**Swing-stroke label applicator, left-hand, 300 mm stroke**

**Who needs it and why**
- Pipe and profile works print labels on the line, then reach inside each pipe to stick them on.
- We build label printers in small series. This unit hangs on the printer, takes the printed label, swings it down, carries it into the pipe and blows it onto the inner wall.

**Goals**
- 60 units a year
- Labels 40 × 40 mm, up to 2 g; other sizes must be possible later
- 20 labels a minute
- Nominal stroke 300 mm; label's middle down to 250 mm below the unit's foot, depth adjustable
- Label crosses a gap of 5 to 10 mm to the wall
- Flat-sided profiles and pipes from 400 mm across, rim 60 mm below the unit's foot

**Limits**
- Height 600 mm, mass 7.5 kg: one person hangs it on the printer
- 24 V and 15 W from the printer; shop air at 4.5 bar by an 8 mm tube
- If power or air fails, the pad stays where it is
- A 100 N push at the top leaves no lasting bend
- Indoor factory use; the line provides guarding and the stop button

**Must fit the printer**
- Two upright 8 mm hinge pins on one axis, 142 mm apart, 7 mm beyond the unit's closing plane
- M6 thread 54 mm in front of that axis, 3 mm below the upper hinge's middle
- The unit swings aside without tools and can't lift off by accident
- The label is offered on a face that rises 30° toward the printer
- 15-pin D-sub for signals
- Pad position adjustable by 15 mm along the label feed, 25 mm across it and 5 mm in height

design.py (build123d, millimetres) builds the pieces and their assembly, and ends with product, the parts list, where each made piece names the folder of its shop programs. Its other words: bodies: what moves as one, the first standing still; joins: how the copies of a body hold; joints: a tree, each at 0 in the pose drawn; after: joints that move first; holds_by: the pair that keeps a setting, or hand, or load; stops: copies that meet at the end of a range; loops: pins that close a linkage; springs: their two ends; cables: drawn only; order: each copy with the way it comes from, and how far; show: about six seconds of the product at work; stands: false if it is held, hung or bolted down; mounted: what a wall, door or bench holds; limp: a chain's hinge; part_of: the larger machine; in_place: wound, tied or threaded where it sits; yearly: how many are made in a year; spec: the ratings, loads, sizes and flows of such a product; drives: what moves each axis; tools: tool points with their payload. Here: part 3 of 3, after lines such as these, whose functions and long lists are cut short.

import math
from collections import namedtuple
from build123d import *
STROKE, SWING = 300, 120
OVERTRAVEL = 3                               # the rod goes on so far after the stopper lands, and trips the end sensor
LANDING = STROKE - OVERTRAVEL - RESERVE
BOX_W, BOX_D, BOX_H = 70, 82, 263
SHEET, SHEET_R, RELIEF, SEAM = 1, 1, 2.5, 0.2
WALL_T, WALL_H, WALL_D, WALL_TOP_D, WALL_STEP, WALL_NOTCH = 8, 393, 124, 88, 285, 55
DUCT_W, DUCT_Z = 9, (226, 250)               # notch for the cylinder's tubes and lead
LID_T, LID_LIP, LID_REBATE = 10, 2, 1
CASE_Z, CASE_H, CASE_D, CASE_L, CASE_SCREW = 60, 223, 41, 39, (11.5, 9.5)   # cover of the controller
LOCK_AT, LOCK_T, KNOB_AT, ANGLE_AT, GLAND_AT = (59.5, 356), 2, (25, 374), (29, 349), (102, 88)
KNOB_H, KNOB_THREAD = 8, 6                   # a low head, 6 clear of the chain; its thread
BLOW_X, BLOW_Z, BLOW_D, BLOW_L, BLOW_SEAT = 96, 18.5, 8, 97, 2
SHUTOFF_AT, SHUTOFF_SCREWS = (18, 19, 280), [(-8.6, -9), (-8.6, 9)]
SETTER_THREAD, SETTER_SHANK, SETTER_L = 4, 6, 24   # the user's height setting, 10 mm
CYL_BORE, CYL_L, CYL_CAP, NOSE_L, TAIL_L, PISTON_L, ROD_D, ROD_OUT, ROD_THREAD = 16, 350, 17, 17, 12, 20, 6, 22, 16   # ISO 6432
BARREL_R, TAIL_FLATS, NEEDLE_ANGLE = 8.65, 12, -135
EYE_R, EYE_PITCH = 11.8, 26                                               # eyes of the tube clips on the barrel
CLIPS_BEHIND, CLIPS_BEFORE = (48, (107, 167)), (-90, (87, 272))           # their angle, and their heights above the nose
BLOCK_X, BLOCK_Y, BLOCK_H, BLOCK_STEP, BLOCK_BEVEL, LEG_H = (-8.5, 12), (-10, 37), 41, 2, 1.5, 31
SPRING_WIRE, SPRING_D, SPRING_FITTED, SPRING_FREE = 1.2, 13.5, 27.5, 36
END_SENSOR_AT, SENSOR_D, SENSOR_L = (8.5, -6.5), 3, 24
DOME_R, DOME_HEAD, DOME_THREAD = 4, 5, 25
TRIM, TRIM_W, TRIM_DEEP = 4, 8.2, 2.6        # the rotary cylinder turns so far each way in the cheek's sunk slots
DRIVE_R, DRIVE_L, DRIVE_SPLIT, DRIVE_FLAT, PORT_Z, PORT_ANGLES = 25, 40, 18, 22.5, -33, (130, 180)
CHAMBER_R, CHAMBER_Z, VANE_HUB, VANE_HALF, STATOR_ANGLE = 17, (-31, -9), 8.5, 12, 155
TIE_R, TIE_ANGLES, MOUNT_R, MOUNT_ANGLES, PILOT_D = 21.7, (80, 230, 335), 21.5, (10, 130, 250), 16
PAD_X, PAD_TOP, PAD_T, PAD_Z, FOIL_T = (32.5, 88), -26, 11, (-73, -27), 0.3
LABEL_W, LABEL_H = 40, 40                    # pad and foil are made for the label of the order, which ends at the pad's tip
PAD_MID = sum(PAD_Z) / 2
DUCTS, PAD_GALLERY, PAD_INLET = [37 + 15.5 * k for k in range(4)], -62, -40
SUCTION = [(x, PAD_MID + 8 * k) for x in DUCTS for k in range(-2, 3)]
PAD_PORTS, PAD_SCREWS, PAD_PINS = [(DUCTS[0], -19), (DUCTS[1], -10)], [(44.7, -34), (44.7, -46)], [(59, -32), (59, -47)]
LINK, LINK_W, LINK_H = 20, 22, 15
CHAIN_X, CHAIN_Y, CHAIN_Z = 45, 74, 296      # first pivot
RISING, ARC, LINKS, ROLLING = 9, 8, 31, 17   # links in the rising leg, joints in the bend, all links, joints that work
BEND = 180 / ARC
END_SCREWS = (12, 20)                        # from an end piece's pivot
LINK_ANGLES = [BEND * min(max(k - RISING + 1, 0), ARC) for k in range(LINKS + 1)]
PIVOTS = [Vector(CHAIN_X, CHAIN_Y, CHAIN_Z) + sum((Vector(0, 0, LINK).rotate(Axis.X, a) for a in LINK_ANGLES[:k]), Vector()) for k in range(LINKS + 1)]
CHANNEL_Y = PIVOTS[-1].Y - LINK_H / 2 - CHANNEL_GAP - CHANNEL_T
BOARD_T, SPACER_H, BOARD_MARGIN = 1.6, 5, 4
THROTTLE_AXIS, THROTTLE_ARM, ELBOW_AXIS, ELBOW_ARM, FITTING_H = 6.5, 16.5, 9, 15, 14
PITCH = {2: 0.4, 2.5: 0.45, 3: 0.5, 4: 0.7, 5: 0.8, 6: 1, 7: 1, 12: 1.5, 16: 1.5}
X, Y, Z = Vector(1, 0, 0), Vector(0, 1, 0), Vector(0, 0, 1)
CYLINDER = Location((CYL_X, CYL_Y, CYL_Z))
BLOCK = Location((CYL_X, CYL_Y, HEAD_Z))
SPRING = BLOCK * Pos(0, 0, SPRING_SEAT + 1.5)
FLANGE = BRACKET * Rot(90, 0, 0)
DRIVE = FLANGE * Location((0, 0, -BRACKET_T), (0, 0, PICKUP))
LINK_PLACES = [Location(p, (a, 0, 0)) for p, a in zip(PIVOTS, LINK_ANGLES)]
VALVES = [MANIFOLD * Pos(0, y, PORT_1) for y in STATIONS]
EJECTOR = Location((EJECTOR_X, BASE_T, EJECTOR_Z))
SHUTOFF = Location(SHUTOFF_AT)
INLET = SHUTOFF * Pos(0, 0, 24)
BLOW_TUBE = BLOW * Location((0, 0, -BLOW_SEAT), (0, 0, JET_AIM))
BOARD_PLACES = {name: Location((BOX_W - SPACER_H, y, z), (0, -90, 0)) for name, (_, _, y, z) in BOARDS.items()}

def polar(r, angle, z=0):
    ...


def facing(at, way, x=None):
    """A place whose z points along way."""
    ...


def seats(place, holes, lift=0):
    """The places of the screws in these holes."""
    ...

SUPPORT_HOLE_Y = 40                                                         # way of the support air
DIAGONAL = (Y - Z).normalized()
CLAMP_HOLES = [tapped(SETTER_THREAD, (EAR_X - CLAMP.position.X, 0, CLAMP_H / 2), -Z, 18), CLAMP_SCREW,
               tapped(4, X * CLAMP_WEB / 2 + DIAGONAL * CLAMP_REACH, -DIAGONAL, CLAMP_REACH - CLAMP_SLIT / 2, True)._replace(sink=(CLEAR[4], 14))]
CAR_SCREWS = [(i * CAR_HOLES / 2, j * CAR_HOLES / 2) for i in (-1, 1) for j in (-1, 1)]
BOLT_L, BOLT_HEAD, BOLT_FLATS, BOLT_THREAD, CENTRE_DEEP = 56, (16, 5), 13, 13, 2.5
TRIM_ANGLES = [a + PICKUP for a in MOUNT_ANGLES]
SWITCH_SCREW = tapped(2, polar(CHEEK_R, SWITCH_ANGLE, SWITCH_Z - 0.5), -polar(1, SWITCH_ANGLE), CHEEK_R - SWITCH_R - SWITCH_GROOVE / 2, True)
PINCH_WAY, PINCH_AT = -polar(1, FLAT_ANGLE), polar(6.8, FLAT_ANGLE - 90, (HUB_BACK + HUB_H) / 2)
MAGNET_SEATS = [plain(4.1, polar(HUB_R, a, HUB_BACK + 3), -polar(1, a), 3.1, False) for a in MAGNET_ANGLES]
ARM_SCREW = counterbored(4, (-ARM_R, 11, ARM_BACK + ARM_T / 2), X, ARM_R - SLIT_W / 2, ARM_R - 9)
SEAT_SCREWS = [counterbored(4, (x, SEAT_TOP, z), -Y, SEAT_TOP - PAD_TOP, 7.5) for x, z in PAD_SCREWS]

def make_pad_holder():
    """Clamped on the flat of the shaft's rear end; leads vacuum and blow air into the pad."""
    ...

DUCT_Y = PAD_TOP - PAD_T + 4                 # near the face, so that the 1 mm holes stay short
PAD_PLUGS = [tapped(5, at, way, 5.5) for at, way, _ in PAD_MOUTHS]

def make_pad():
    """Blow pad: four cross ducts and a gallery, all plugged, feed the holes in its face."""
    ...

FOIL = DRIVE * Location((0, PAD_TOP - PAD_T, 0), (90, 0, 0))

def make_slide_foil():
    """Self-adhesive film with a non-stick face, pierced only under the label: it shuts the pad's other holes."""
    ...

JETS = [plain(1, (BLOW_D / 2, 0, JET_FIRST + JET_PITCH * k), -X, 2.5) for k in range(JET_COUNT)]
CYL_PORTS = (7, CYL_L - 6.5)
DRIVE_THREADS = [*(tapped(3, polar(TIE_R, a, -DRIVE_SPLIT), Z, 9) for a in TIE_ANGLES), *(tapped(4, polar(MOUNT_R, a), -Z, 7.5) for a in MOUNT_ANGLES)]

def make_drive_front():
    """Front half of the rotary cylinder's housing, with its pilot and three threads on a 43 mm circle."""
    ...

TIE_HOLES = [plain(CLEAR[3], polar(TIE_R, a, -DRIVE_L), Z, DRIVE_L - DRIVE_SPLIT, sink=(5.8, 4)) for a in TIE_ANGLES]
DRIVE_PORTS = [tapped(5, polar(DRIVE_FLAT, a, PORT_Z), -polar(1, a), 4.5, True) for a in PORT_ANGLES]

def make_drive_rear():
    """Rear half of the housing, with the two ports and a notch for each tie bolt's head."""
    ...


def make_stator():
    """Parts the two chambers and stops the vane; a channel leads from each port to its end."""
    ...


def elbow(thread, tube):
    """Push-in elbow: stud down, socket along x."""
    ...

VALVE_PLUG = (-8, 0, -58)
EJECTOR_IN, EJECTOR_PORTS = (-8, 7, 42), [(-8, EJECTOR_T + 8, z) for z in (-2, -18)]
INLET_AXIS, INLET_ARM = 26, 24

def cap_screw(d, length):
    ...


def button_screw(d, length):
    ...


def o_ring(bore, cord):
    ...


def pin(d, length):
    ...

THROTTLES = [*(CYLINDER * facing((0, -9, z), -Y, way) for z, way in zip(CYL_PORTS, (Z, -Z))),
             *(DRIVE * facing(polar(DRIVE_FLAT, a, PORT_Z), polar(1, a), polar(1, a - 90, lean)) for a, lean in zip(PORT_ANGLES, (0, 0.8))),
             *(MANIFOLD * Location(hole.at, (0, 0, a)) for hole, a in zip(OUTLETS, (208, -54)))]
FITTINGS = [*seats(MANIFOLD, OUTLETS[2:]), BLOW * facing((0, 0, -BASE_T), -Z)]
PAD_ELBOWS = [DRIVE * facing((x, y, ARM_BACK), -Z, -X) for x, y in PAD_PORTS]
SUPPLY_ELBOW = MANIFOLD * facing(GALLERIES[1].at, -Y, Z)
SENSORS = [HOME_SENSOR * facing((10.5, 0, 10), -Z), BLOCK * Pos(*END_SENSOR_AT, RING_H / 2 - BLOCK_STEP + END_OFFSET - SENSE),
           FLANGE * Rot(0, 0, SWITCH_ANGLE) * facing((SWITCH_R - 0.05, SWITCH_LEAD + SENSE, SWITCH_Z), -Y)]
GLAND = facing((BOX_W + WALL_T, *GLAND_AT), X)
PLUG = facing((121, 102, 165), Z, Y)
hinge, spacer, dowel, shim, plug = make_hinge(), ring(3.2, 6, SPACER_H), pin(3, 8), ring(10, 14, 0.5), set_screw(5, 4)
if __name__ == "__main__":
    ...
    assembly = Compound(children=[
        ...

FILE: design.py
        DRIVE * make_drive_front(),  # Drive front-1
        DRIVE * make_drive_rear(),  # Drive rear-1
        DRIVE * make_stator(),  # Stator-1
        DRIVE * Pos(0, 0, 0.4 - DRIVE_SPLIT) * o_ring(36, 1),  # Housing seal-1
        *[DRIVE * Pos(0, 0, z) * o_ring(7.75, 1.5) for z in (CHAMBER_Z[0] - 6.4, CHAMBER_Z[1] + 6.4)],  # Shaft seal
        *[at * cap_screw(3, 25) for at in seats(DRIVE, TIE_HOLES)],  # Tie bolt
        *[FLANGE * facing(h.at, h.way) * Pos(0, 0, h.depth - 3) * pin(4, 3) for h in MAGNET_SEATS],  # Swing magnet
        DRIVE * make_pad_holder(),  # Pad holder-1
        *[FLANGE * Pos(polar(MOUNT_R, a, -TRIM_DEEP)) * button_screw(4, 10) for a in TRIM_ANGLES],  # Drive screw
        *[at * cap_screw(4, 16) for at in seats(DRIVE, [ARM_SCREW])],  # Arm screw
        *[at * elbow(5, 4) for at in PAD_ELBOWS],  # Pad elbow
        *[DRIVE * facing((x, PAD_TOP + 4.5, z), -Y) * dowel for x, z in PAD_PINS],  # Dowel
        *[DRIVE * facing((x, PAD_TOP + 0.4, PAD_INLET), Y) * o_ring(4, 1) for x, _ in PAD_PORTS],  # Pad seal
        DRIVE * make_pad(),  # Pad-1
        *[at * plug for at in seats(DRIVE, PAD_PLUGS)],  # Pad plug
        *[at * cap_screw(4, 20) for at in seats(DRIVE, SEAT_SCREWS)],  # Pad screw
        FOIL * make_slide_foil(),  # Slide foil-1
    ])


# ================================================================== product
def n(name, *numbers):
    """Copies of a piece: n("Pin", 3) is Pin-1 to Pin-3, n("Pin", 2, 3) is Pin-2 to Pin-3."""
    first, last = (1, *numbers)[-2:] if numbers else (1, 1)
    return [f"{name}-{k}" for k in range(first, last + 1)]


def one(*names):
    return [f"{name}-1" for name in names]


def way_of(place, way):
    return (place * Pos(way)).position - place.position


def put(copies, way, travel=40):
    return {"put": copies, "from": list(way), "travel": travel}


def thread(d, at, way, length, male=False, pitch=None):
    return {"male": male, "d": d, "pitch": pitch or PITCH[d], "from": list(Vector(at)), "to": list(Vector(at) + way * length)}


def threads(holes):
    return [thread(h.d, h.at, h.way, h.depth) for h in holes]


def made(name, material="aluminium 6061-T6", finish="aluminium", **more):
    return {name: {"folder": name.lower().replace(" ", "_"), "material": material, "finish": finish, **more}}


def unit(what, material, finish, grams, **more):
    return {"bought": what, "material": material, "finish": finish, "grams": grams, **more}


def stud(d):
    return [thread(d, (0, 0, 0), -Z, 3.5, True)]


def link_body(k):
    return "frame" if k == 0 else f"chain link {k}" if k < ROLLING else "chain leg"


def chain_bends(links):
    """The chain's bends after so many links of travel: they roll on by one joint for every two."""
    steps, between = divmod(links, 2)
    angles = [9.8, *[(180 - 2 * 9.8) / (ARC - 1)] * (ARC - 1), 9.8] if between else [BEND] * ARC
    return dict(enumerate(angles, RISING - steps - between))


def chain_pose(drop):
    links, rest = divmod(drop, LINK)
    before, after, share = chain_bends(links), chain_bends(links + 1), rest / LINK
    return {f"chain {k}": (1 - share) * before.get(k, 0) + share * after.get(k, 0) - LINK_ANGLES[k] + LINK_ANGLES[k - 1] for k in range(2, ROLLING - 1)}


def travel(strokes):
    return [{"move": {"stroke": s, "coupling": max(s - LANDING, 0), **chain_pose(min(s, LANDING))}, "seconds": 0.1, "steady": True} for s in strokes]


def point(body, at, way, place=Location()):
    return [body, list((place * Pos(Vector(at))).position), list(way_of(place, Vector(way).normalized()))]


def socket(body, place, kind, out=1):
    """A tube's end in a fitting; out is -1 where the tube arrives."""
    at, way = {"throttle": ((THROTTLE_ARM, 0, THROTTLE_AXIS), X), "elbow": ((ELBOW_ARM, 0, ELBOW_AXIS), X),
               "fitting": ((0, 0, FITTING_H), Z), "sensor": ((0, 0, SENSOR_L), Z)}[kind]
    return point(body, at, way * out, place)


def header(name, reference, out=1):
    """A lead's end in a socket on a board, or a tube's on the upright barb of a pressure sensor."""
    return point("frame", (*HEADERS[name][reference], BOARD_T + 6), Z * out, BOARD_PLACES[name])


def in_chain(x, y):
    """The way from the control box through the energy chain, in one lane of its section."""
    return [point("frame", (x, y, BOX_H - LID_T - CHAIN_Z), Z, LINK_PLACES[0]),
            *(point(link_body(k), (x, y, LINK / 2), Z, LINK_PLACES[k]) for k in range(ROLLING + 1)),
            point("head", (x, y, 12), Z, LINK_PLACES[-1])]


def on_barrel(angle, z, lean=0, radius=EYE_R, up=1):
    """A point of a tube that runs along the stroke cylinder; with lean it winds toward the front."""
    return point("frame", polar(radius, angle, z), polar(lean, angle - 90, up), CYLINDER)


def to_barrel(eye):
    """From the base plate's notch through an eye, -1 to 1, of both clips behind the cylinder."""
    z, (angle, heights) = sum(DUCT_Z) / 2 + 7 * eye, CLIPS_BEHIND
    return [point("frame", (65, 8, z), -Y), point("frame", (65, -4, z), -Y), point("frame", (72, -30, z), -Y), point("frame", (72, -58, z + 2), (0, -1, 0.3)),
            *(on_barrel(angle + EYE_PITCH * eye, h) for h in heights)]


def round_barrel(eye):
    """On from there, round the barrel into the upper clip in front."""
    (start, (_, low)), (end, (_, high)) = CLIPS_BEHIND, CLIPS_BEFORE
    start, end = start + EYE_PITCH * eye, end + EYE_PITCH * (eye - 1)
    return [*(on_barrel(start + (end - start) * f, low + (high - low) * f, 0.25, BARREL_R + 2.3) for f in (0.25, 0.5, 0.75)), on_barrel(end, high)]


def cable(d, finish, *through):
    return {"d": d, "finish": finish, "through": list(through)}


def flow(bar, inlet, outlet, bore, **valve):
    return {"of": "air", "bar": bar, "in": list(inlet.position), "out": list(outlet.position), "bore": bore, **valve}


# Middles of the keyed sockets on the boards
HEADERS = {"controller": {"J1": (-48, 0), "J2": (-22, -10), "J3": (-2, -10)},
           "valves": {"J1": (-18, 0), **{f"J{k + 2}": (12, 11.5 * k - 17) for k in range(4)}},
           "sensors": {"J1": (0, 21), **{f"J{k + 2}": (20, 11 * k - 11) for k in range(3)}, "U1": (-12, -10), "U2": (-12, 8)}}
STAINLESS, NICKEL, BLUE, BLACK, CLEAR_TUBE, LEAD = "stainless steel 304", "nickel", "#4a9fe0 plastic", "black plastic", "#dfe2dc plastic", "#b9bcbb plastic"
STRONG_ALLOY = "aluminium 7075-T6"
GUIDE_UNIT = "linear guide size 20: profile rail 430 mm with ball carriage"
CYLINDER_UNIT = "double-acting air cylinder ISO 6432 16 x 300, adjustable air cushions, magnetic piston, 10 bar, hard-drawn barrel with a yield point of 350 MPa or more"
ROTARY_UNIT = "vane rotary actuator size 30, double shaft, 120 degrees, 1 N m at 4.5 bar"
STRAP_UNIT = "sensor strap clamp for a 16 mm round cylinder"
THROTTLE_UNIT, SHUTOFF_UNIT, INLET_UNIT = "one-way throttle M5 for 4 mm tube", "3/2 shutoff valve G1/8 for 6 mm tube", "push-in elbow G1/8 for 8 mm tube"
SCREWS = {"ISO4762 M2.5x20": ["Valve screw"], "ISO4762 M3x8": ["Stop plate screw"], "ISO4762 M3x10": ["Flange screw", "Pinch screw"], "ISO4762 M3x12": ["Board screw"],
          "ISO4762 M3x25": ["Shutoff screw", "Tie bolt"], "ISO4762 M4x8": ["Slide screw", "Tall cover screw"],
          "ISO4762 M4x12": ["Frame screw", "Front screw"], "ISO4762 M4x16": ["Arm screw", "Limit screw"],
          "ISO4762 M4x20": ["Ejector screw", "Pad screw"], "ISO4762 M4x35": ["Clamp screw"],
          "ISO4762 M5x12": ["Carriage screw"], "ISO4762 M5x16": ["Stay screw"], "ISO4762 M5x20": ["Rail screw"], "ISO4762 M5x50": ["Jaw screw"],
          "ISO7380 M3x5": ["Clip screw"], "ISO7380 M3x6": ["Cover screw"], "ISO7380 M4x6": ["Guide screw"], "ISO7380 M4x8": ["Locking screw", "Channel screw"],
          "ISO10642 M3x8": ["Post screw", "Chain screw"], "ISO7380 M4x10": ["Drive screw"], "ISO10642 M5x16": ["Hinge screw", "Bracket screw"],
          "ISO4026 M2x2": ["End sensor screw"], "ISO4026 M2x4": ["Swing sensor screw"], "ISO4026 M3x4": ["Tube screw"], "ISO4026 M5x4": ["Pad plug"],
          "ISO4026 M5x6": ["Tube plug"], "ISO4026 M6x10": ["Angle screw"], "ISO4026 M5x10": ["Stopper screw"],
          "DIN6799 5": ["Small E-ring"], "DIN6799 7": ["Large E-ring"], "ISO7089 M3": ["Flange washer"], "ISO4032 M3": ["Chain nut"],
          "ISO4032 M4": ["Stop nut"], "ISO4032 M5": ["Stay nut"], "ISO7089 M8": ["Lift washer"], "ISO2338 3x8": ["Dowel", "Hinge dowel"],
          "ORING 4x1": ["Pad seal"], "ORING 5.5x1": ["Tube seal"], "MAGNET 4x3": ["Swing magnet"]}
PISTON = [*one("Piston rod", "Piston magnet"), *n("Piston seal", 2)]
ROTOR = [*one("Vane shaft", "Vane seal"), *n("Bearing inner ring", 2)]
HOUSING = [*one("Drive front", "Drive rear", "Stator", "Housing seal"), *n("Shaft seal", 2), *n("Bearing outer ring", 2)]
ALONG, NORMAL = way_of(DRIVE, X), way_of(DRIVE, Y)


def throttle_step(k):
    return put([f"Throttle-{k}", f"Release ring-{k}"], way_of(THROTTLES[k - 1], Z), 30)


product = {
    "name": "Swing-stroke label applicator",
    "yearly": 60,
    "stands": False,
    "part_of": "label printer",
    "mounted": n("Hinge", 2),
    "pieces": {
        **made("Mounting plate"), **made("Base plate"), **made("Top plate"), **made("Bottom plate"), **made("Chain post"), **made("Manifold"),
        **made("Slide plate"), **made("Crossbeam"), **made("Beam jaw"), **made("Beam clamp", threads=threads(CLAMP_HOLES[:1])),
        # The front plate's thin lug and the stopper's hooks need the strong alloy.
        **made("Holder"), **made("Front plate", STRONG_ALLOY), **made("Stop plate"), **made("Stopper", STRONG_ALLOY), **made("Coupling block"),
        **made("Thrust piece", "brass C360", "brass"),
        **made("Head bracket"), **made("Sensor ring"), **made("Magnet hub"), **made("Pad holder"), **made("Pad"),
        **made("Hinge", "mild steel S235", "zinc steel"), **made("Cover side", STAINLESS, "stainless steel"),
        **made("Tall cover", STAINLESS, "stainless steel"), **made("Box cover", STAINLESS, "stainless steel"), **made("Board cover", STAINLESS, "stainless steel"),
        **made("Chain channel", STAINLESS, "stainless steel"), **made("Cable guide", STAINLESS, "stainless steel"), **made("Locking plate", STAINLESS, "stainless steel"),
        **made("Setting screw", "stainless steel 303", "stainless steel", threads=[thread(SETTER_THREAD, (0, 0, -SETTER_L), Z, 16.8, True)]),
        **made("Adapter bolt", "free-cutting steel 11SMnPb30", "blackened steel", threads=[thread(ROD_D, (0, 0, 0), -Z, BOLT_THREAD)]),
        **made("Knurled nut", "stainless steel 303", "stainless steel"),
        **made("Tube adapter", "free-cutting steel 11SMnPb30", "blackened steel"), **made("Blow tube", STAINLESS, "stainless steel"),
        **made("Bush", "acetal (POM)", BLACK), **made("Slide foil", "PET", BLACK), **made("Spring", "spring steel", "blackened steel"),
        **made("Controller board", "FR4", "green plastic"), **made("Valve board", "FR4", "green plastic"), **made("Sensor board", "FR4", "green plastic"),
        **{name: {"bought": what, "finish": "black rubber" if "ORING" in what else "zinc steel"} for what, names in SCREWS.items() for name in names},
        "Rail": unit(GUIDE_UNIT, "hardened shaft steel", "steel", 900),
        "Carriage": unit(GUIDE_UNIT, "bearing steel 100Cr6", "steel", 240, threads=[thread(5, (0, y, z), X, 7) for y, z in CAR_SCREWS]),
        "Cylinder": unit(CYLINDER_UNIT, STAINLESS, "stainless steel", 140,
                         threads=[thread(16, (0, 0, 0), -Z, NOSE_L, True), *(thread(5, (0, -9, z), Y, 4.5) for z in CYL_PORTS)]),
        "Piston rod": unit(CYLINDER_UNIT, STAINLESS, "chrome", 86, threads=[thread(ROD_D, (0, 0, -ROD_OUT), -Z, ROD_THREAD, True)]),
        "Piston seal": unit(CYLINDER_UNIT, "rubber NBR", "black rubber", 0.4),
        "Piston magnet": unit(CYLINDER_UNIT, "ferrite", "dark grey plastic", 1.5),
        "Nose nut": unit("cylinder nut M16 x 1.5, 19 across flats", "steel", "zinc steel", 7, threads=[thread(16, (0, 0, 0), Z, 8)]),
        "Drive front": unit(ROTARY_UNIT, "aluminium A380", "aluminium", 68, threads=threads(DRIVE_THREADS)),
        "Drive rear": unit(ROTARY_UNIT, "aluminium A380", "aluminium", 72, threads=threads(DRIVE_PORTS)),
        "Vane shaft": unit(ROTARY_UNIT, "steel C45", "steel", 58),
        "Stator": unit(ROTARY_UNIT, "acetal (POM)", "white plastic", 12),
        "Vane seal": unit(ROTARY_UNIT, "rubber NBR", "black rubber", 0.2),
        "Housing seal": unit(ROTARY_UNIT, "rubber NBR", "black rubber", 0.1),
        "Shaft seal": unit(ROTARY_UNIT, "rubber NBR", "black rubber", 0.1),
        "Bearing inner ring": unit(ROTARY_UNIT, "bearing steel 100Cr6", "steel", 1.4),
        "Bearing outer ring": unit(ROTARY_UNIT, "bearing steel 100Cr6", "steel", 2.6),
        "Throttle": unit(THROTTLE_UNIT, "brass", NICKEL, 9, threads=stud(5)),
        "Release ring": unit(THROTTLE_UNIT, "acetal (POM)", BLUE, 0.2),
        "Fitting": unit("push-in fitting M5 for 4 mm tube", "brass", NICKEL, 3, threads=stud(5)),
        "Pad elbow": unit("swivelling push-in elbow M5 for 4 mm tube", "PBT-GF30", BLACK, 3, threads=stud(5)),
        "Supply elbow": unit("swivelling push-in elbow M7 for 6 mm tube", "PBT-GF30", BLACK, 5, threads=stud(7)),
        "Silencer": unit("sintered silencer M7", "sintered bronze", "brass", 2, threads=stud(7)),
        "Solenoid valve": unit("5/2 sub-base solenoid valve 10 mm, 24 V 1 W", "aluminium", "dark grey plastic", 45),
        "Double valve": unit("2 x 3/2 sub-base solenoid valve 10 mm, both normally closed, two coils 24 V 1 W", "aluminium", "dark grey plastic", 55),
        "Drive valve": unit("5/3 closed-centre sub-base solenoid valve 10 mm, internal pilot, two coils 24 V 1 W", "aluminium", "dark grey plastic", 55),
        "Ejector": unit("vacuum ejector with silencer, nozzle 0.7 mm, -0.85 bar", "acetal (POM)", BLACK, 32),
        "Shutoff valve": unit(SHUTOFF_UNIT, "PBT-GF30", BLACK, 28, threads=[thread(9.73, (0, 0, 24), -Z, 7.5, pitch=0.907)]),
        "Shutoff knob": unit(SHUTOFF_UNIT, "acetal (POM)", BLUE, 4),
        "Inlet nipple": unit(INLET_UNIT, "brass", NICKEL, 12, threads=[thread(9.73, (0, 0, 0), -Z, 6, True, 0.907)]),
        "Inlet elbow": unit(INLET_UNIT, "PBT-GF30", BLACK, 5),
        "Inlet ring": unit(INLET_UNIT, "acetal (POM)", BLUE, 0.3),
        "Sensor": unit("unipolar Hall proximity sensor 3 mm with LED, PNP 24 V", "PA6", BLACK, 1),
        "Sensor clamp": unit(STRAP_UNIT, "PA6", BLACK, 3),
        "Sensor strap": unit(STRAP_UNIT, "PA6", BLACK, 1, flexible=True),
        "Chain link": unit("energy chain link 16 x 12, pitch 20, radius 48", "PA6", BLACK, 2.8),
        "Fixed chain end": unit("energy chain end piece with pins", "PA6", BLACK, 3),
        "Moving chain end": unit("energy chain end piece with holes", "PA6", BLACK, 3),
        "Star knob": unit("captive star knob screw M6 x 14, low head, relieved shank", "PA6", BLACK, 9, hosted=True,
                          threads=[thread(6, (0, 0, -WALL_T), -Z, KNOB_THREAD, True)]),
        "Buffer": unit("polyurethane buffer 14 x 8, 70 Shore A, with M4 stud", "TPU", "black rubber", 3, threads=[thread(4, (0, 0, 0), Z, 5, True)]),
        "Stop bolt": unit("stopper bolt M4 x 25 with urethane dome", "steel", "zinc steel", 4, threads=[thread(4, (0, 0, DOME_HEAD), Z, DOME_THREAD, True)]),
        "Grommet": unit("closed rubber grommet, 16 bore, for an 18.5 hole", "rubber NBR", LEAD, 3),
        "Tube clip": unit("snap-on clip for three 4 mm tubes on a 16 mm round cylinder", "PA6", BLACK, 0.8, flexible=True),
        "Cover ring": unit("polyurethane sleeve 7.5 x 9.5 x 11, 95 Shore A", "TPU", "black rubber", 0.3),
        "Ring magnet": unit("ring magnet 8 x 12 x 3, NdFeB, axial", "steel", NICKEL, 1.4),
        "Spring washer": unit("shim washer 10 x 14 x 0.5", "steel", "steel", 0.3),
        "Cable clip": unit("cable clip for a 2 mm lead", "PA6", BLACK, 0.2),
        "Board spacer": unit("spacer sleeve 3.2 x 6 x 5", "PA6", "white plastic", 0.1),
        "Pillar": unit("hexagon spacer M3 x 40, male and female", "brass", NICKEL, 8,
                       threads=[thread(3, (0, 0, 0), -Z, 6, True), thread(3, (0, 0, CASE_D - SHEET), -Z, 8)]),
        "Gland": {"bought": "GLAND M12"},
        "Printer plug": unit("D-sub 15 male plug with hood", "ABS", "grey plastic", 25),
    },

    "bodies": {
        "frame": [],
        "rod": [*PISTON, *one("Knurled nut", "Adapter bolt", "Ring magnet", "Lift washer", "Large E-ring")],
        "head": [*HOUSING, *one("Rail", "Rail screw", "Stopper", "Thrust piece", "Stopper screw", "Buffer", "Coupling block", "Bush", "Spring washer", "Spring",
                                "End sensor screw", "Cable clip", "Clip screw", "Chain channel", "Stay screw", "Stay nut", "Head bracket", "Cable guide",
                                "Guide screw", "Stop bolt", "Stop nut", "Sensor ring", "Swing sensor screw"),
                 *n("Sensor", 2, 3), *n("Channel screw", 2), *n("Chain screw", 2), *n("Chain nut", 2), *n("Bracket screw", 2),
                 *n("Flange washer", 2), *n("Flange screw", 2), *n("Tie bolt", 3), *n("Drive screw", 3), *n("Throttle", 3, 4), *n("Release ring", 3, 4)],
        "pad": [*ROTOR, *n("Swing magnet", 2), *one("Magnet hub", "Pinch screw", "Pad holder", "Arm screw", "Pad", "Slide foil"), *n("Pad elbow", 2), *n("Dowel", 2, 3),
                *n("Pad seal", 2), *n("Pad plug", 10), *n("Pad screw", 2)],
        "knob": one("Shutoff knob"),
        **{link_body(k): [f"Chain link-{k + 1}"] for k in range(1, ROLLING)},
        "chain leg": [*n("Chain link", ROLLING + 1, LINKS), "Moving chain end-1"],
    },
    # Screws on rod, head and pad and the angle screw take medium threadlocker; pad and tube plugs take thread sealant.
    # The stopper's screw, which the user sets, has a polyamide locking patch to DIN 267-28 instead.
    "joins": [["Tube adapter-1", "Base plate-1", "press"], ["Bush-1", "Coupling block-1", "press"], ["Dowel-1", "Holder-1", "press"],
              *([dowel, "Pad holder-1", "press"] for dowel in n("Dowel", 2, 3)), *([sleeve, "Blow tube-1", "press"] for sleeve in n("Cover ring", 6)),
              ["Beam clamp-1", "Crossbeam-1", "clamp"], ["Beam clamp-1", "Holder-1", "clamp"], ["Ring magnet-1", "Lift washer-1", "magnet"],
              ["Magnet hub-1", "Vane shaft-1", "clamp"], ["Pad holder-1", "Vane shaft-1", "clamp"],
              ["Sensor strap-1", "Cylinder-1", "clamp"], ["Sensor clamp-1", "Sensor-1", "clamp"], *([clip, "Cylinder-1", "clamp"] for clip in n("Tube clip", 4)),
              *([dowel, leaf, "press"] for dowel, leaf in zip(n("Hinge dowel", 2), n("Hinge", 2))),
              ["Inlet elbow-1", "Inlet nipple-1", "press"], *([*n("Chain link", k, k + 1), "linked"] for k in range(ROLLING + 1, LINKS)),
              ["Cover side-1", "Tall cover-1", "weld"], ["Slide foil-1", "Pad-1", "glue"], *([magnet, "Magnet hub-1", "glue"] for magnet in n("Swing magnet", 2))],
    "joints": [
        # The coupling's spring gives its 3 mm only once the buffer stands on the stop plate, not before the stroke
        {"name": "stroke", "type": "slide", "on": "frame", "moves": "rod", "at": list(CYLINDER.position), "axis": [0, 0, -1], "range": [0, STROKE],
         "after": {"coupling": OVERTRAVEL}},
        {"name": "coupling", "type": "slide", "on": "rod", "moves": "head", "at": list(BLOCK.position), "axis": [0, 0, 1], "range": [0, OVERTRAVEL]},
        {"name": "swing", "type": "hinge", "on": "head", "moves": "pad", "at": list(DRIVE.position), "axis": [0, 1, 0], "range": [0, SWING]},
        {"name": "shutoff", "type": "hinge", "on": "frame", "moves": "knob", "at": list(SHUTOFF_AT), "axis": [1, 0, 0], "range": [0, 90],
         "holds_by": one("Shutoff valve", "Shutoff knob")},
        *({"name": f"chain {k}", "type": "hinge", "on": link_body(k - 1), "moves": link_body(k), "at": list(PIVOTS[k]), "axis": [1, 0, 0],
           "range": [a - LINK_ANGLES[k] + LINK_ANGLES[k - 1] for a in (-3, 27)], "limp": True} for k in range(1, ROLLING + 1))],
    "loops": [{"between": ["chain leg", "head"], "at": [CHAIN_X, CHANNEL_Y + 2, PIVOTS[-1].Z - s], "axis": [0, 1, 0]} for s in END_SCREWS],
    "springs": [{"copy": "Spring-1", "from": ["head", list(SPRING.position)], "to": ["rod", list(SPRING.position + Z * SPRING_FITTED)]}],
    "stops": [*({"joint": "stroke", "at": s, "between": one("Piston rod", "Cylinder")} for s in (0, STROKE)),
              {"joint": "coupling", "at": 0, "between": one("Lift washer", "Coupling block")},
              {"joint": "coupling", "at": OVERTRAVEL, "between": one("Adapter bolt", "Coupling block")},
              {"joint": "swing", "at": 0, "between": one("Pad holder", "Stop bolt")},
              {"joint": "swing", "at": SWING, "between": one("Vane shaft", "Stator")}],
    # At 4.5 bar the 16 mm piston lifts 78 N and pushes 90 N, and the vane, 22 long between radii 8.5 and 17, gives 1.07 N m; seals take a tenth.
    "drives": [{"joint": "stroke", "by": one("Cylinder", "Piston rod"), "rated": 70, "peak": 75, "speed": 400},
               {"joint": "swing", "by": one("Vane shaft", "Drive front"), "rated": 0.9, "peak": 0.96, "speed": 400}],
    "tools": [{"on": "Pad-1", "at": list((DRIVE * Pos(PAD_X[1] - LABEL_H / 2, PAD_TOP - PAD_T, PAD_MID)).position), "payload_kg": 0.002}],
    # Supply: 24 V, 0.6 A at most, from the printer by the D-sub lead to controller J1; 5 V, 20 mA from a regulator on each of controller and sensor board.
    # Seven valve coils, 42 mA each, on the valve board's transistors with their clamp diodes: J2 vacuum and support air, J3 down and up,
    # J4 blow air, J5 swing out and swing home; valve board J1 to controller J2. Support air blows only while the label feeds.
    # Home, end and swing sensors: sensor board J2 to J4; vacuum and supply pressure: its U1 and U2; sensor board J1 to controller J3.
    # There is no stop button on the unit: the line's stop cuts the printer's 24 V, both drive valves spring to their closed centre, and both axes stand.
    # They centre too when the shutoff valve vents their pilots, so that trapped air carries the head; the stopper locks it for long rests.
    # After a stop the unit homes only when the error is acknowledged, stroke before swing. The head's way is guarded by the line.
    "cables": [
        # supply air: line, and shutoff valve to manifold
        cable(8, CLEAR_TUBE, point("frame", (0, INLET_ARM + 2, INLET_AXIS), Y, INLET), point("frame", (25, 78, 336), (0.55, 0.8, 0.25)), point("frame", (62, 96, 347), (1, 0.05, 0.1))),
        cable(6, CLEAR_TUBE, point("frame", (0, 0, -30), -Z, SHUTOFF), socket("frame", SUPPLY_ELBOW, "elbow", -1)),
        # stroke cylinder: rod side and piston side
        cable(4, CLEAR_TUBE, socket("frame", FITTINGS[1], "fitting"), point("frame", (58, 32, 231), (0.5, -1, 0)), *to_barrel(-1),
              point("frame", (72.5, -96, 364), (-0.4, -1, 0)), point("frame", (66, -107, 342), -Z), on_barrel(CLIPS_BEFORE[0], CLIPS_BEFORE[1][0], up=-1),
              socket("frame", THROTTLES[0], "throttle", -1)),
        cable(4, CLEAR_TUBE, socket("frame", FITTINGS[0], "fitting"), point("frame", (52, 32, 243), (0.8, -1, 0.1)), *to_barrel(1), *round_barrel(1),
              socket("frame", THROTTLES[1], "throttle", -1)),
        # rotary cylinder: swing out, swing home
        cable(4, CLEAR_TUBE, socket("frame", FITTINGS[4], "fitting"), *in_chain(-5.2, 2.2), point("head", (36, -31, 124), (-0.4, -0.1, -1)),
              point("head", (12, -36, 102), (-1, -0.3, -0.5)), socket("head", THROTTLES[2], "throttle", -1)),
        cable(4, CLEAR_TUBE, socket("frame", FITTINGS[5], "fitting"), *in_chain(-0.9, 2.2), point("head", (41, -31, 119), (-0.4, -0.1, -1)),
              point("head", (12, -41, 100.5), (-1, -0.5, -0.2)), point("head", (-32, -64, 73), (-0.5, -0.25, -1)), socket("head", THROTTLES[3], "throttle", -1)),
        # blow air and vacuum to the pad: their free loops pay out as the pad swings
        cable(4, "black rubber", socket("frame", FITTINGS[2], "fitting"), *in_chain(-0.9, -2.2), point("head", (24, -20, 131), (-1, 0, -0.4)),
              point("head", (-20, -21, 97), (-0.1, 0, -1)), socket("pad", PAD_ELBOWS[1], "elbow", -1)),
        cable(4, "black rubber", point("frame", EJECTOR_PORTS[0], Y, EJECTOR), point("frame", (5, 64, 120), Z),
              point("frame", (6, 64, 195), Z), *in_chain(-5.2, -2.2), point("head", (20, -24, 135), (-1, 0, -0.35)),
              point("head", (-26, -26, 97), (-0.1, 0, -1)), socket("pad", PAD_ELBOWS[0], "elbow", -1)),
        # ejector's feed, support air, and the two measuring tubes
        cable(4, CLEAR_TUBE, socket("frame", THROTTLES[4], "throttle"), point("frame", (10, 19, 186), -Z), point("frame", EJECTOR_IN, -Z, EJECTOR)),
        cable(4, CLEAR_TUBE, socket("frame", THROTTLES[5], "throttle"), point("frame", (67.7, 12.1, 192), -Z), point("frame", (44, 16, 60), -Z),
              point("frame", (50, 32, BLOW_Z), (0.7, 0.7, -0.1)), point("frame", (74, SUPPORT_HOLE_Y, BLOW_Z), X), socket("frame", FITTINGS[6], "fitting", -1)),
        cable(4, CLEAR_TUBE, point("frame", EJECTOR_PORTS[1], Y, EJECTOR), point("frame", (14, 48, 62), (0.4, 0, -1)), header("sensors", "U1", -1)),
        cable(4, CLEAR_TUBE, socket("frame", FITTINGS[3], "fitting"), point("frame", (32, 52, 232), -X), point("frame", (5, 54, 200), -Z),
              point("frame", (5, 54, 130), -Z), point("frame", (13, 55, 102), (0.15, 0, -1)),
              point("frame", (16, 60, 70), (0.3, 0, -1)), header("sensors", "U2", -1)),
        # sensor leads: home, end, swing
        cable(2, LEAD, header("sensors", "J2"), point("frame", (46, 24, 100), Z), point("frame", (47, 19, 222), Z), *to_barrel(0), *round_barrel(0),
              socket("frame", SENSORS[0], "sensor", -1)),
        cable(2, "black rubber", header("sensors", "J3"), point("frame", (38, 76, 105), Z), point("frame", (38, 79, 140), Z), point("frame", (50, 79, 200), Z), *in_chain(4.5, -2),
              point("head", (60, -26, 140), (1, -0.3, -0.2)), point("head", (74, -55, 142), -Y), point("head", (74.5, -79, 142), -Y), point("head", (74.5, -84.5, 142), -Y),
              point("head", (*END_SENSOR_AT, BLOCK_H - 3), -Z, BLOCK), socket("head", SENSORS[1], "sensor", -1)),
        cable(2, LEAD, header("sensors", "J4"), point("frame", (47, 77, 105), Z), point("frame", (50, 79, 140), Z), point("frame", (55, 79, 200), Z), *in_chain(5.5, 2),
              point("head", (46, -27, 116), (-0.4, 0, -1)), point("head", (12, -30.5, 94), (-1, -0.15, -0.3)), point("head", (-39, -42, 58), (-0.15, -0.3, -1)),
              point("head", (-40.5, -50, 42), (0, -1, -0.8)),
              point("head", (-38, -78, 24), (0.4, -0.7, -0.6)), point("head", (-16, -95, 13), (1, -0.2, 0.1)), socket("head", SENSORS[2], "sensor", -1)),
        # valve coils, links between the boards, and the printer lead
        *(cable(2, LEAD, point("frame", VALVE_PLUG, -Z, at), point("frame", (30, at.position.Y, 106), X), header("valves", f"J{k + 2}", -1)) for k, at in enumerate(VALVES)),
        cable(3, LEAD, header("valves", "J1"), point("frame", (46, 61, 92), Y), point("frame", (57, 73.5, 92), (1, 0.55, 0)), point("frame", (65.5, 82, 94), (0.2, 1, 0.2)),
              point("frame", (50, 94, 108), (-1, 0, 0.8)), point("frame", (42, 95, 145), Z), header("controller", "J2", -1)),
        cable(3, LEAD, header("sensors", "J1"), point("frame", (45, 71, 45), -Z), point("frame", (55, 76, 35), (1, 0.4, 0)), point("frame", (66, 78.5, 47), Z),
              point("frame", (66, 84, 72), (-0.1, 0.6, 1)), point("frame", (37, 91, 110), Z), point("frame", (37, 92, 160), Z), header("controller", "J3", -1)),
        cable(6, LEAD, header("controller", "J1"), point("frame", (37, 104, 112), -Z), point("frame", (62, *GLAND_AT), X), point("frame", (0, 0, 22), Z, GLAND),
              point("frame", (121, 102, 110), Z), point("frame", (0, 0, -34), Z, PLUG)),
    ],
    "order": [
        {"put": one("Mounting plate")},
        put(n("Hinge", 2), X), put(n("Hinge dowel", 2), -X), put(n("Hinge screw", 4), -X), put(one("Locking plate", "Gland"), X), put(one("Locking screw"), X),
        put(one("Star knob", "Angle screw"), -X),
        put(n("Board spacer", 12), -X), put(one("Controller board", "Valve board", "Sensor board"), -X), put(n("Board screw", 12) + n("Pillar", 2), -X),
        {"group": "valve block", "steps": [
            {"put": one("Manifold")}, put(n("Silencer", 2), -Y), put(one("Supply elbow"), -Y), throttle_step(5), throttle_step(6), put(n("Fitting", 6), Z),
            put([*one("Double valve", "Solenoid valve"), *n("Drive valve", 2)], -X), put(n("Valve screw", 8), -X)]},
        put(["@valve block"], -X, 80), put(n("Frame screw", 3), X),
        {"group": "front wall", "steps": [
            {"put": one("Base plate")}, put(one("Tube adapter"), -Y), put(["Fitting-7", "Ejector-1"], Y), put(n("Ejector screw", 2), Y),
            put(one("Slide plate"), -Y), put(n("Slide screw", 2), -Y)]},
        put(["@front wall"], -Y, 60), put(n("Frame screw", 4, 6), X),
        {"group": "post", "steps": [{"put": one("Chain post")}, put(one("Fixed chain end"), Y), put(n("Post screw", 2), Y)]},
        put(one("Bottom plate", "Top plate"), -X, 80), put(["@post"], -X, 80), put(n("Frame screw", 7, 12), X),
        put(one("Shutoff valve", "Shutoff knob"), Z, 60), put(n("Shutoff screw", 2), Y), put(one("Inlet nipple", "Inlet elbow", "Inlet ring"), Z),
        put(one("Crossbeam"), -X, 80), put(one("Limit screw"), -Y),
        put(one("Beam jaw"), -Z, 20), put(one("Jaw screw"), Z, 60), put(one("Beam clamp"), -Y, 80),
        {"group": "guide", "steps": [
            {"put": one("Carriage", "Rail")}, put(one("Holder"), -X), put(n("Carriage screw", 4), -X), put(["Dowel-1"], -Y),
            put(one("Stop plate"), -X), put(n("Stop plate screw", 2), Z)]},
        put(["@guide"], Z, 320), put(one("Setting screw"), Z), put(one("Small E-ring"), -X), put(one("Clamp screw"), -DIAGONAL, 50),
        {"group": "stopper", "steps": [{"put": one("Stopper")}, put(one("Buffer"), -Z)]},
        put(["@stopper"], Z), put(one("Thrust piece"), Z), put(one("Stopper screw"), -X),
        {"group": "cylinder", "steps": [
            {"put": ["Cylinder-1", *PISTON]}, put(one("Sensor clamp"), -X), {"put": one("Sensor strap"), "in_place": "wound"},
            put(["Sensor-1"], -Z), put(one("Front plate"), -Z, 80), put(one("Nose nut"), -Z),
            put(n("Tube clip", 2), polar(1, CLIPS_BEHIND[0]), 30), put(n("Tube clip", 3, 4), polar(1, CLIPS_BEFORE[0]), 30),
            throttle_step(1), throttle_step(2), put(one("Knurled nut"), -Z), put(one("Adapter bolt"), -Z)]},
        put(["@cylinder"], -Y, 60), put(n("Front screw", 2), -Y),
        {"group": "channel", "steps": [{"put": one("Chain channel")}, put(one("Moving chain end"), Y), put(n("Chain screw", 2), Y), put(n("Chain nut", 2), -Y)]},
        {"group": "coupling", "steps": [
            {"put": one("Coupling block")}, put(one("Bush"), Z, 50), put(one("Spring washer"), Z), put(one("Spring"), Z), put(["Sensor-2"], Z, 50),
            put(one("End sensor screw", "Cable clip"), X), put(one("Clip screw"), X), put(["@channel"], Y), put(n("Channel screw", 2), Y)]},
        put(["@coupling"], -Z, 430), put(one("Rail screw"), -X), put(one("Ring magnet"), -Z), put(one("Lift washer"), -Z), put(one("Large E-ring"), -Y),
        put(one("Stay screw"), -X), put(one("Stay nut"), X),
        put(one("Head bracket"), -Z), put(n("Bracket screw", 2), -Z), put(one("Cable guide"), -Z), put(one("Guide screw"), -Z),
        {"group": "swing stop", "steps": [{"put": one("Stop bolt")}, put(one("Stop nut"), Z)]}, put(["@swing stop"], -Z),
        {"group": "rotary cylinder", "steps": [{"put": HOUSING + ROTOR}, put(n("Tie bolt", 3), Y), throttle_step(3), throttle_step(4)]},
        {"put": ["@rotary cylinder"], "path": [[0, 21.5, 0], [0, 0, -120]]}, put(n("Drive screw", 3), -Y),
        put(one("Sensor ring"), -Y), put([*n("Flange washer", 2), "Sensor-3"], -Y), put(n("Flange screw", 2), -Y),
        put(one("Swing sensor screw"), way_of(FLANGE, -SWITCH_SCREW.way), 15),
        {"group": "hub", "steps": [{"put": one("Magnet hub")}, *(put([magnet], way_of(FLANGE, -h.way), 10) for magnet, h in zip(n("Swing magnet", 2), MAGNET_SEATS))]},
        put(["@hub"], -Y), put(one("Pinch screw"), way_of(FLANGE, PINCH_WAY), 30),
        {"group": "pad", "steps": [
            {"put": one("Pad")}, put(n("Pad plug", 4), Y), put(n("Pad plug", 5, 8), -Y), put(["Pad plug-9"], -ALONG), put(["Pad plug-10"], ALONG),
            put(one("Slide foil"), -NORMAL)]},
        {"group": "arm", "steps": [
            {"put": one("Pad holder")}, put(n("Pad elbow", 2), Y), put(n("Dowel", 2, 3) + n("Pad seal", 2), -NORMAL),
            put(["@pad"], -NORMAL), put(n("Pad screw", 2), NORMAL)]},
        {"put": ["@arm"], "path": [[0, 10.5, 0], [0, 0, 1], [140, 0, 0]]}, put(one("Arm screw"), -ALONG, 30),
        # The links are snapped together and to the end pieces, with tubes and leads laid in
        *({"put": [copy], "in_place": "opened"} for copy in n("Chain link", LINKS)),
        put(one("Tube seal"), -Y), put(one("Blow tube"), -Y), put(one("Tube screw"), -Z, 10), put([*n("Cover ring", 6), "Tube plug-1"], -Y, 100),
        put(one("Box cover"), -X, 80), put(n("Cover screw", 2), Y), put(one("Board cover"), -X, 60), put(n("Cover screw", 3, 4), -X),
        {"group": "cover", "steps": [{"put": one("Tall cover")}, put(one("Cover side"), X)]},
        put(one("Grommet"), Z), put(["@cover"], Z, 340), put(one("Tall cover screw"), -X, 20), put(one("Printer plug"), X),
    ],
    # The pad takes the label, swings down, enters the pipe, blows, comes back and swings home.
    "show": [{"move": {"swing": 0, "stroke": 0, **chain_pose(0)}, "seconds": 0.4}, {"move": {"swing": SWING}, "seconds": 1},
             *travel([*range(LINK, STROKE, LINK), LANDING, LANDING + OVERTRAVEL]), {"move": {"stroke": LANDING + OVERTRAVEL}, "seconds": 0.6},
             *travel([LANDING, *range(STROKE - LINK, -1, -LINK)]), {"move": {"swing": 0}, "seconds": 1}],
    # Flows: through the shutoff valve, along the blow tube to its last open jet, and through the pad to its farthest hole.
    "spec": {"grams": 6500, "volts": 24, "watts": 15, "flows": [
        flow(4.5, INLET * Pos(0, INLET_ARM / 2, INLET_AXIS), SHUTOFF * Pos(0, 0, -21), 3.5, open={"shutoff": 0}, shut={"shutoff": 90}),
        flow(2, FITTINGS[6] * Pos(0, 0, FITTING_H / 2), BLOW_TUBE * Pos(0, 0, JETS[-2].at.Z), 2),
        flow(4.5, PAD_ELBOWS[1] * Pos(ELBOW_ARM / 2, 0, ELBOW_AXIS), DRIVE * Pos(DUCTS[-1], DUCT_Y, SUCTION[-1][1]), 2)]},
}
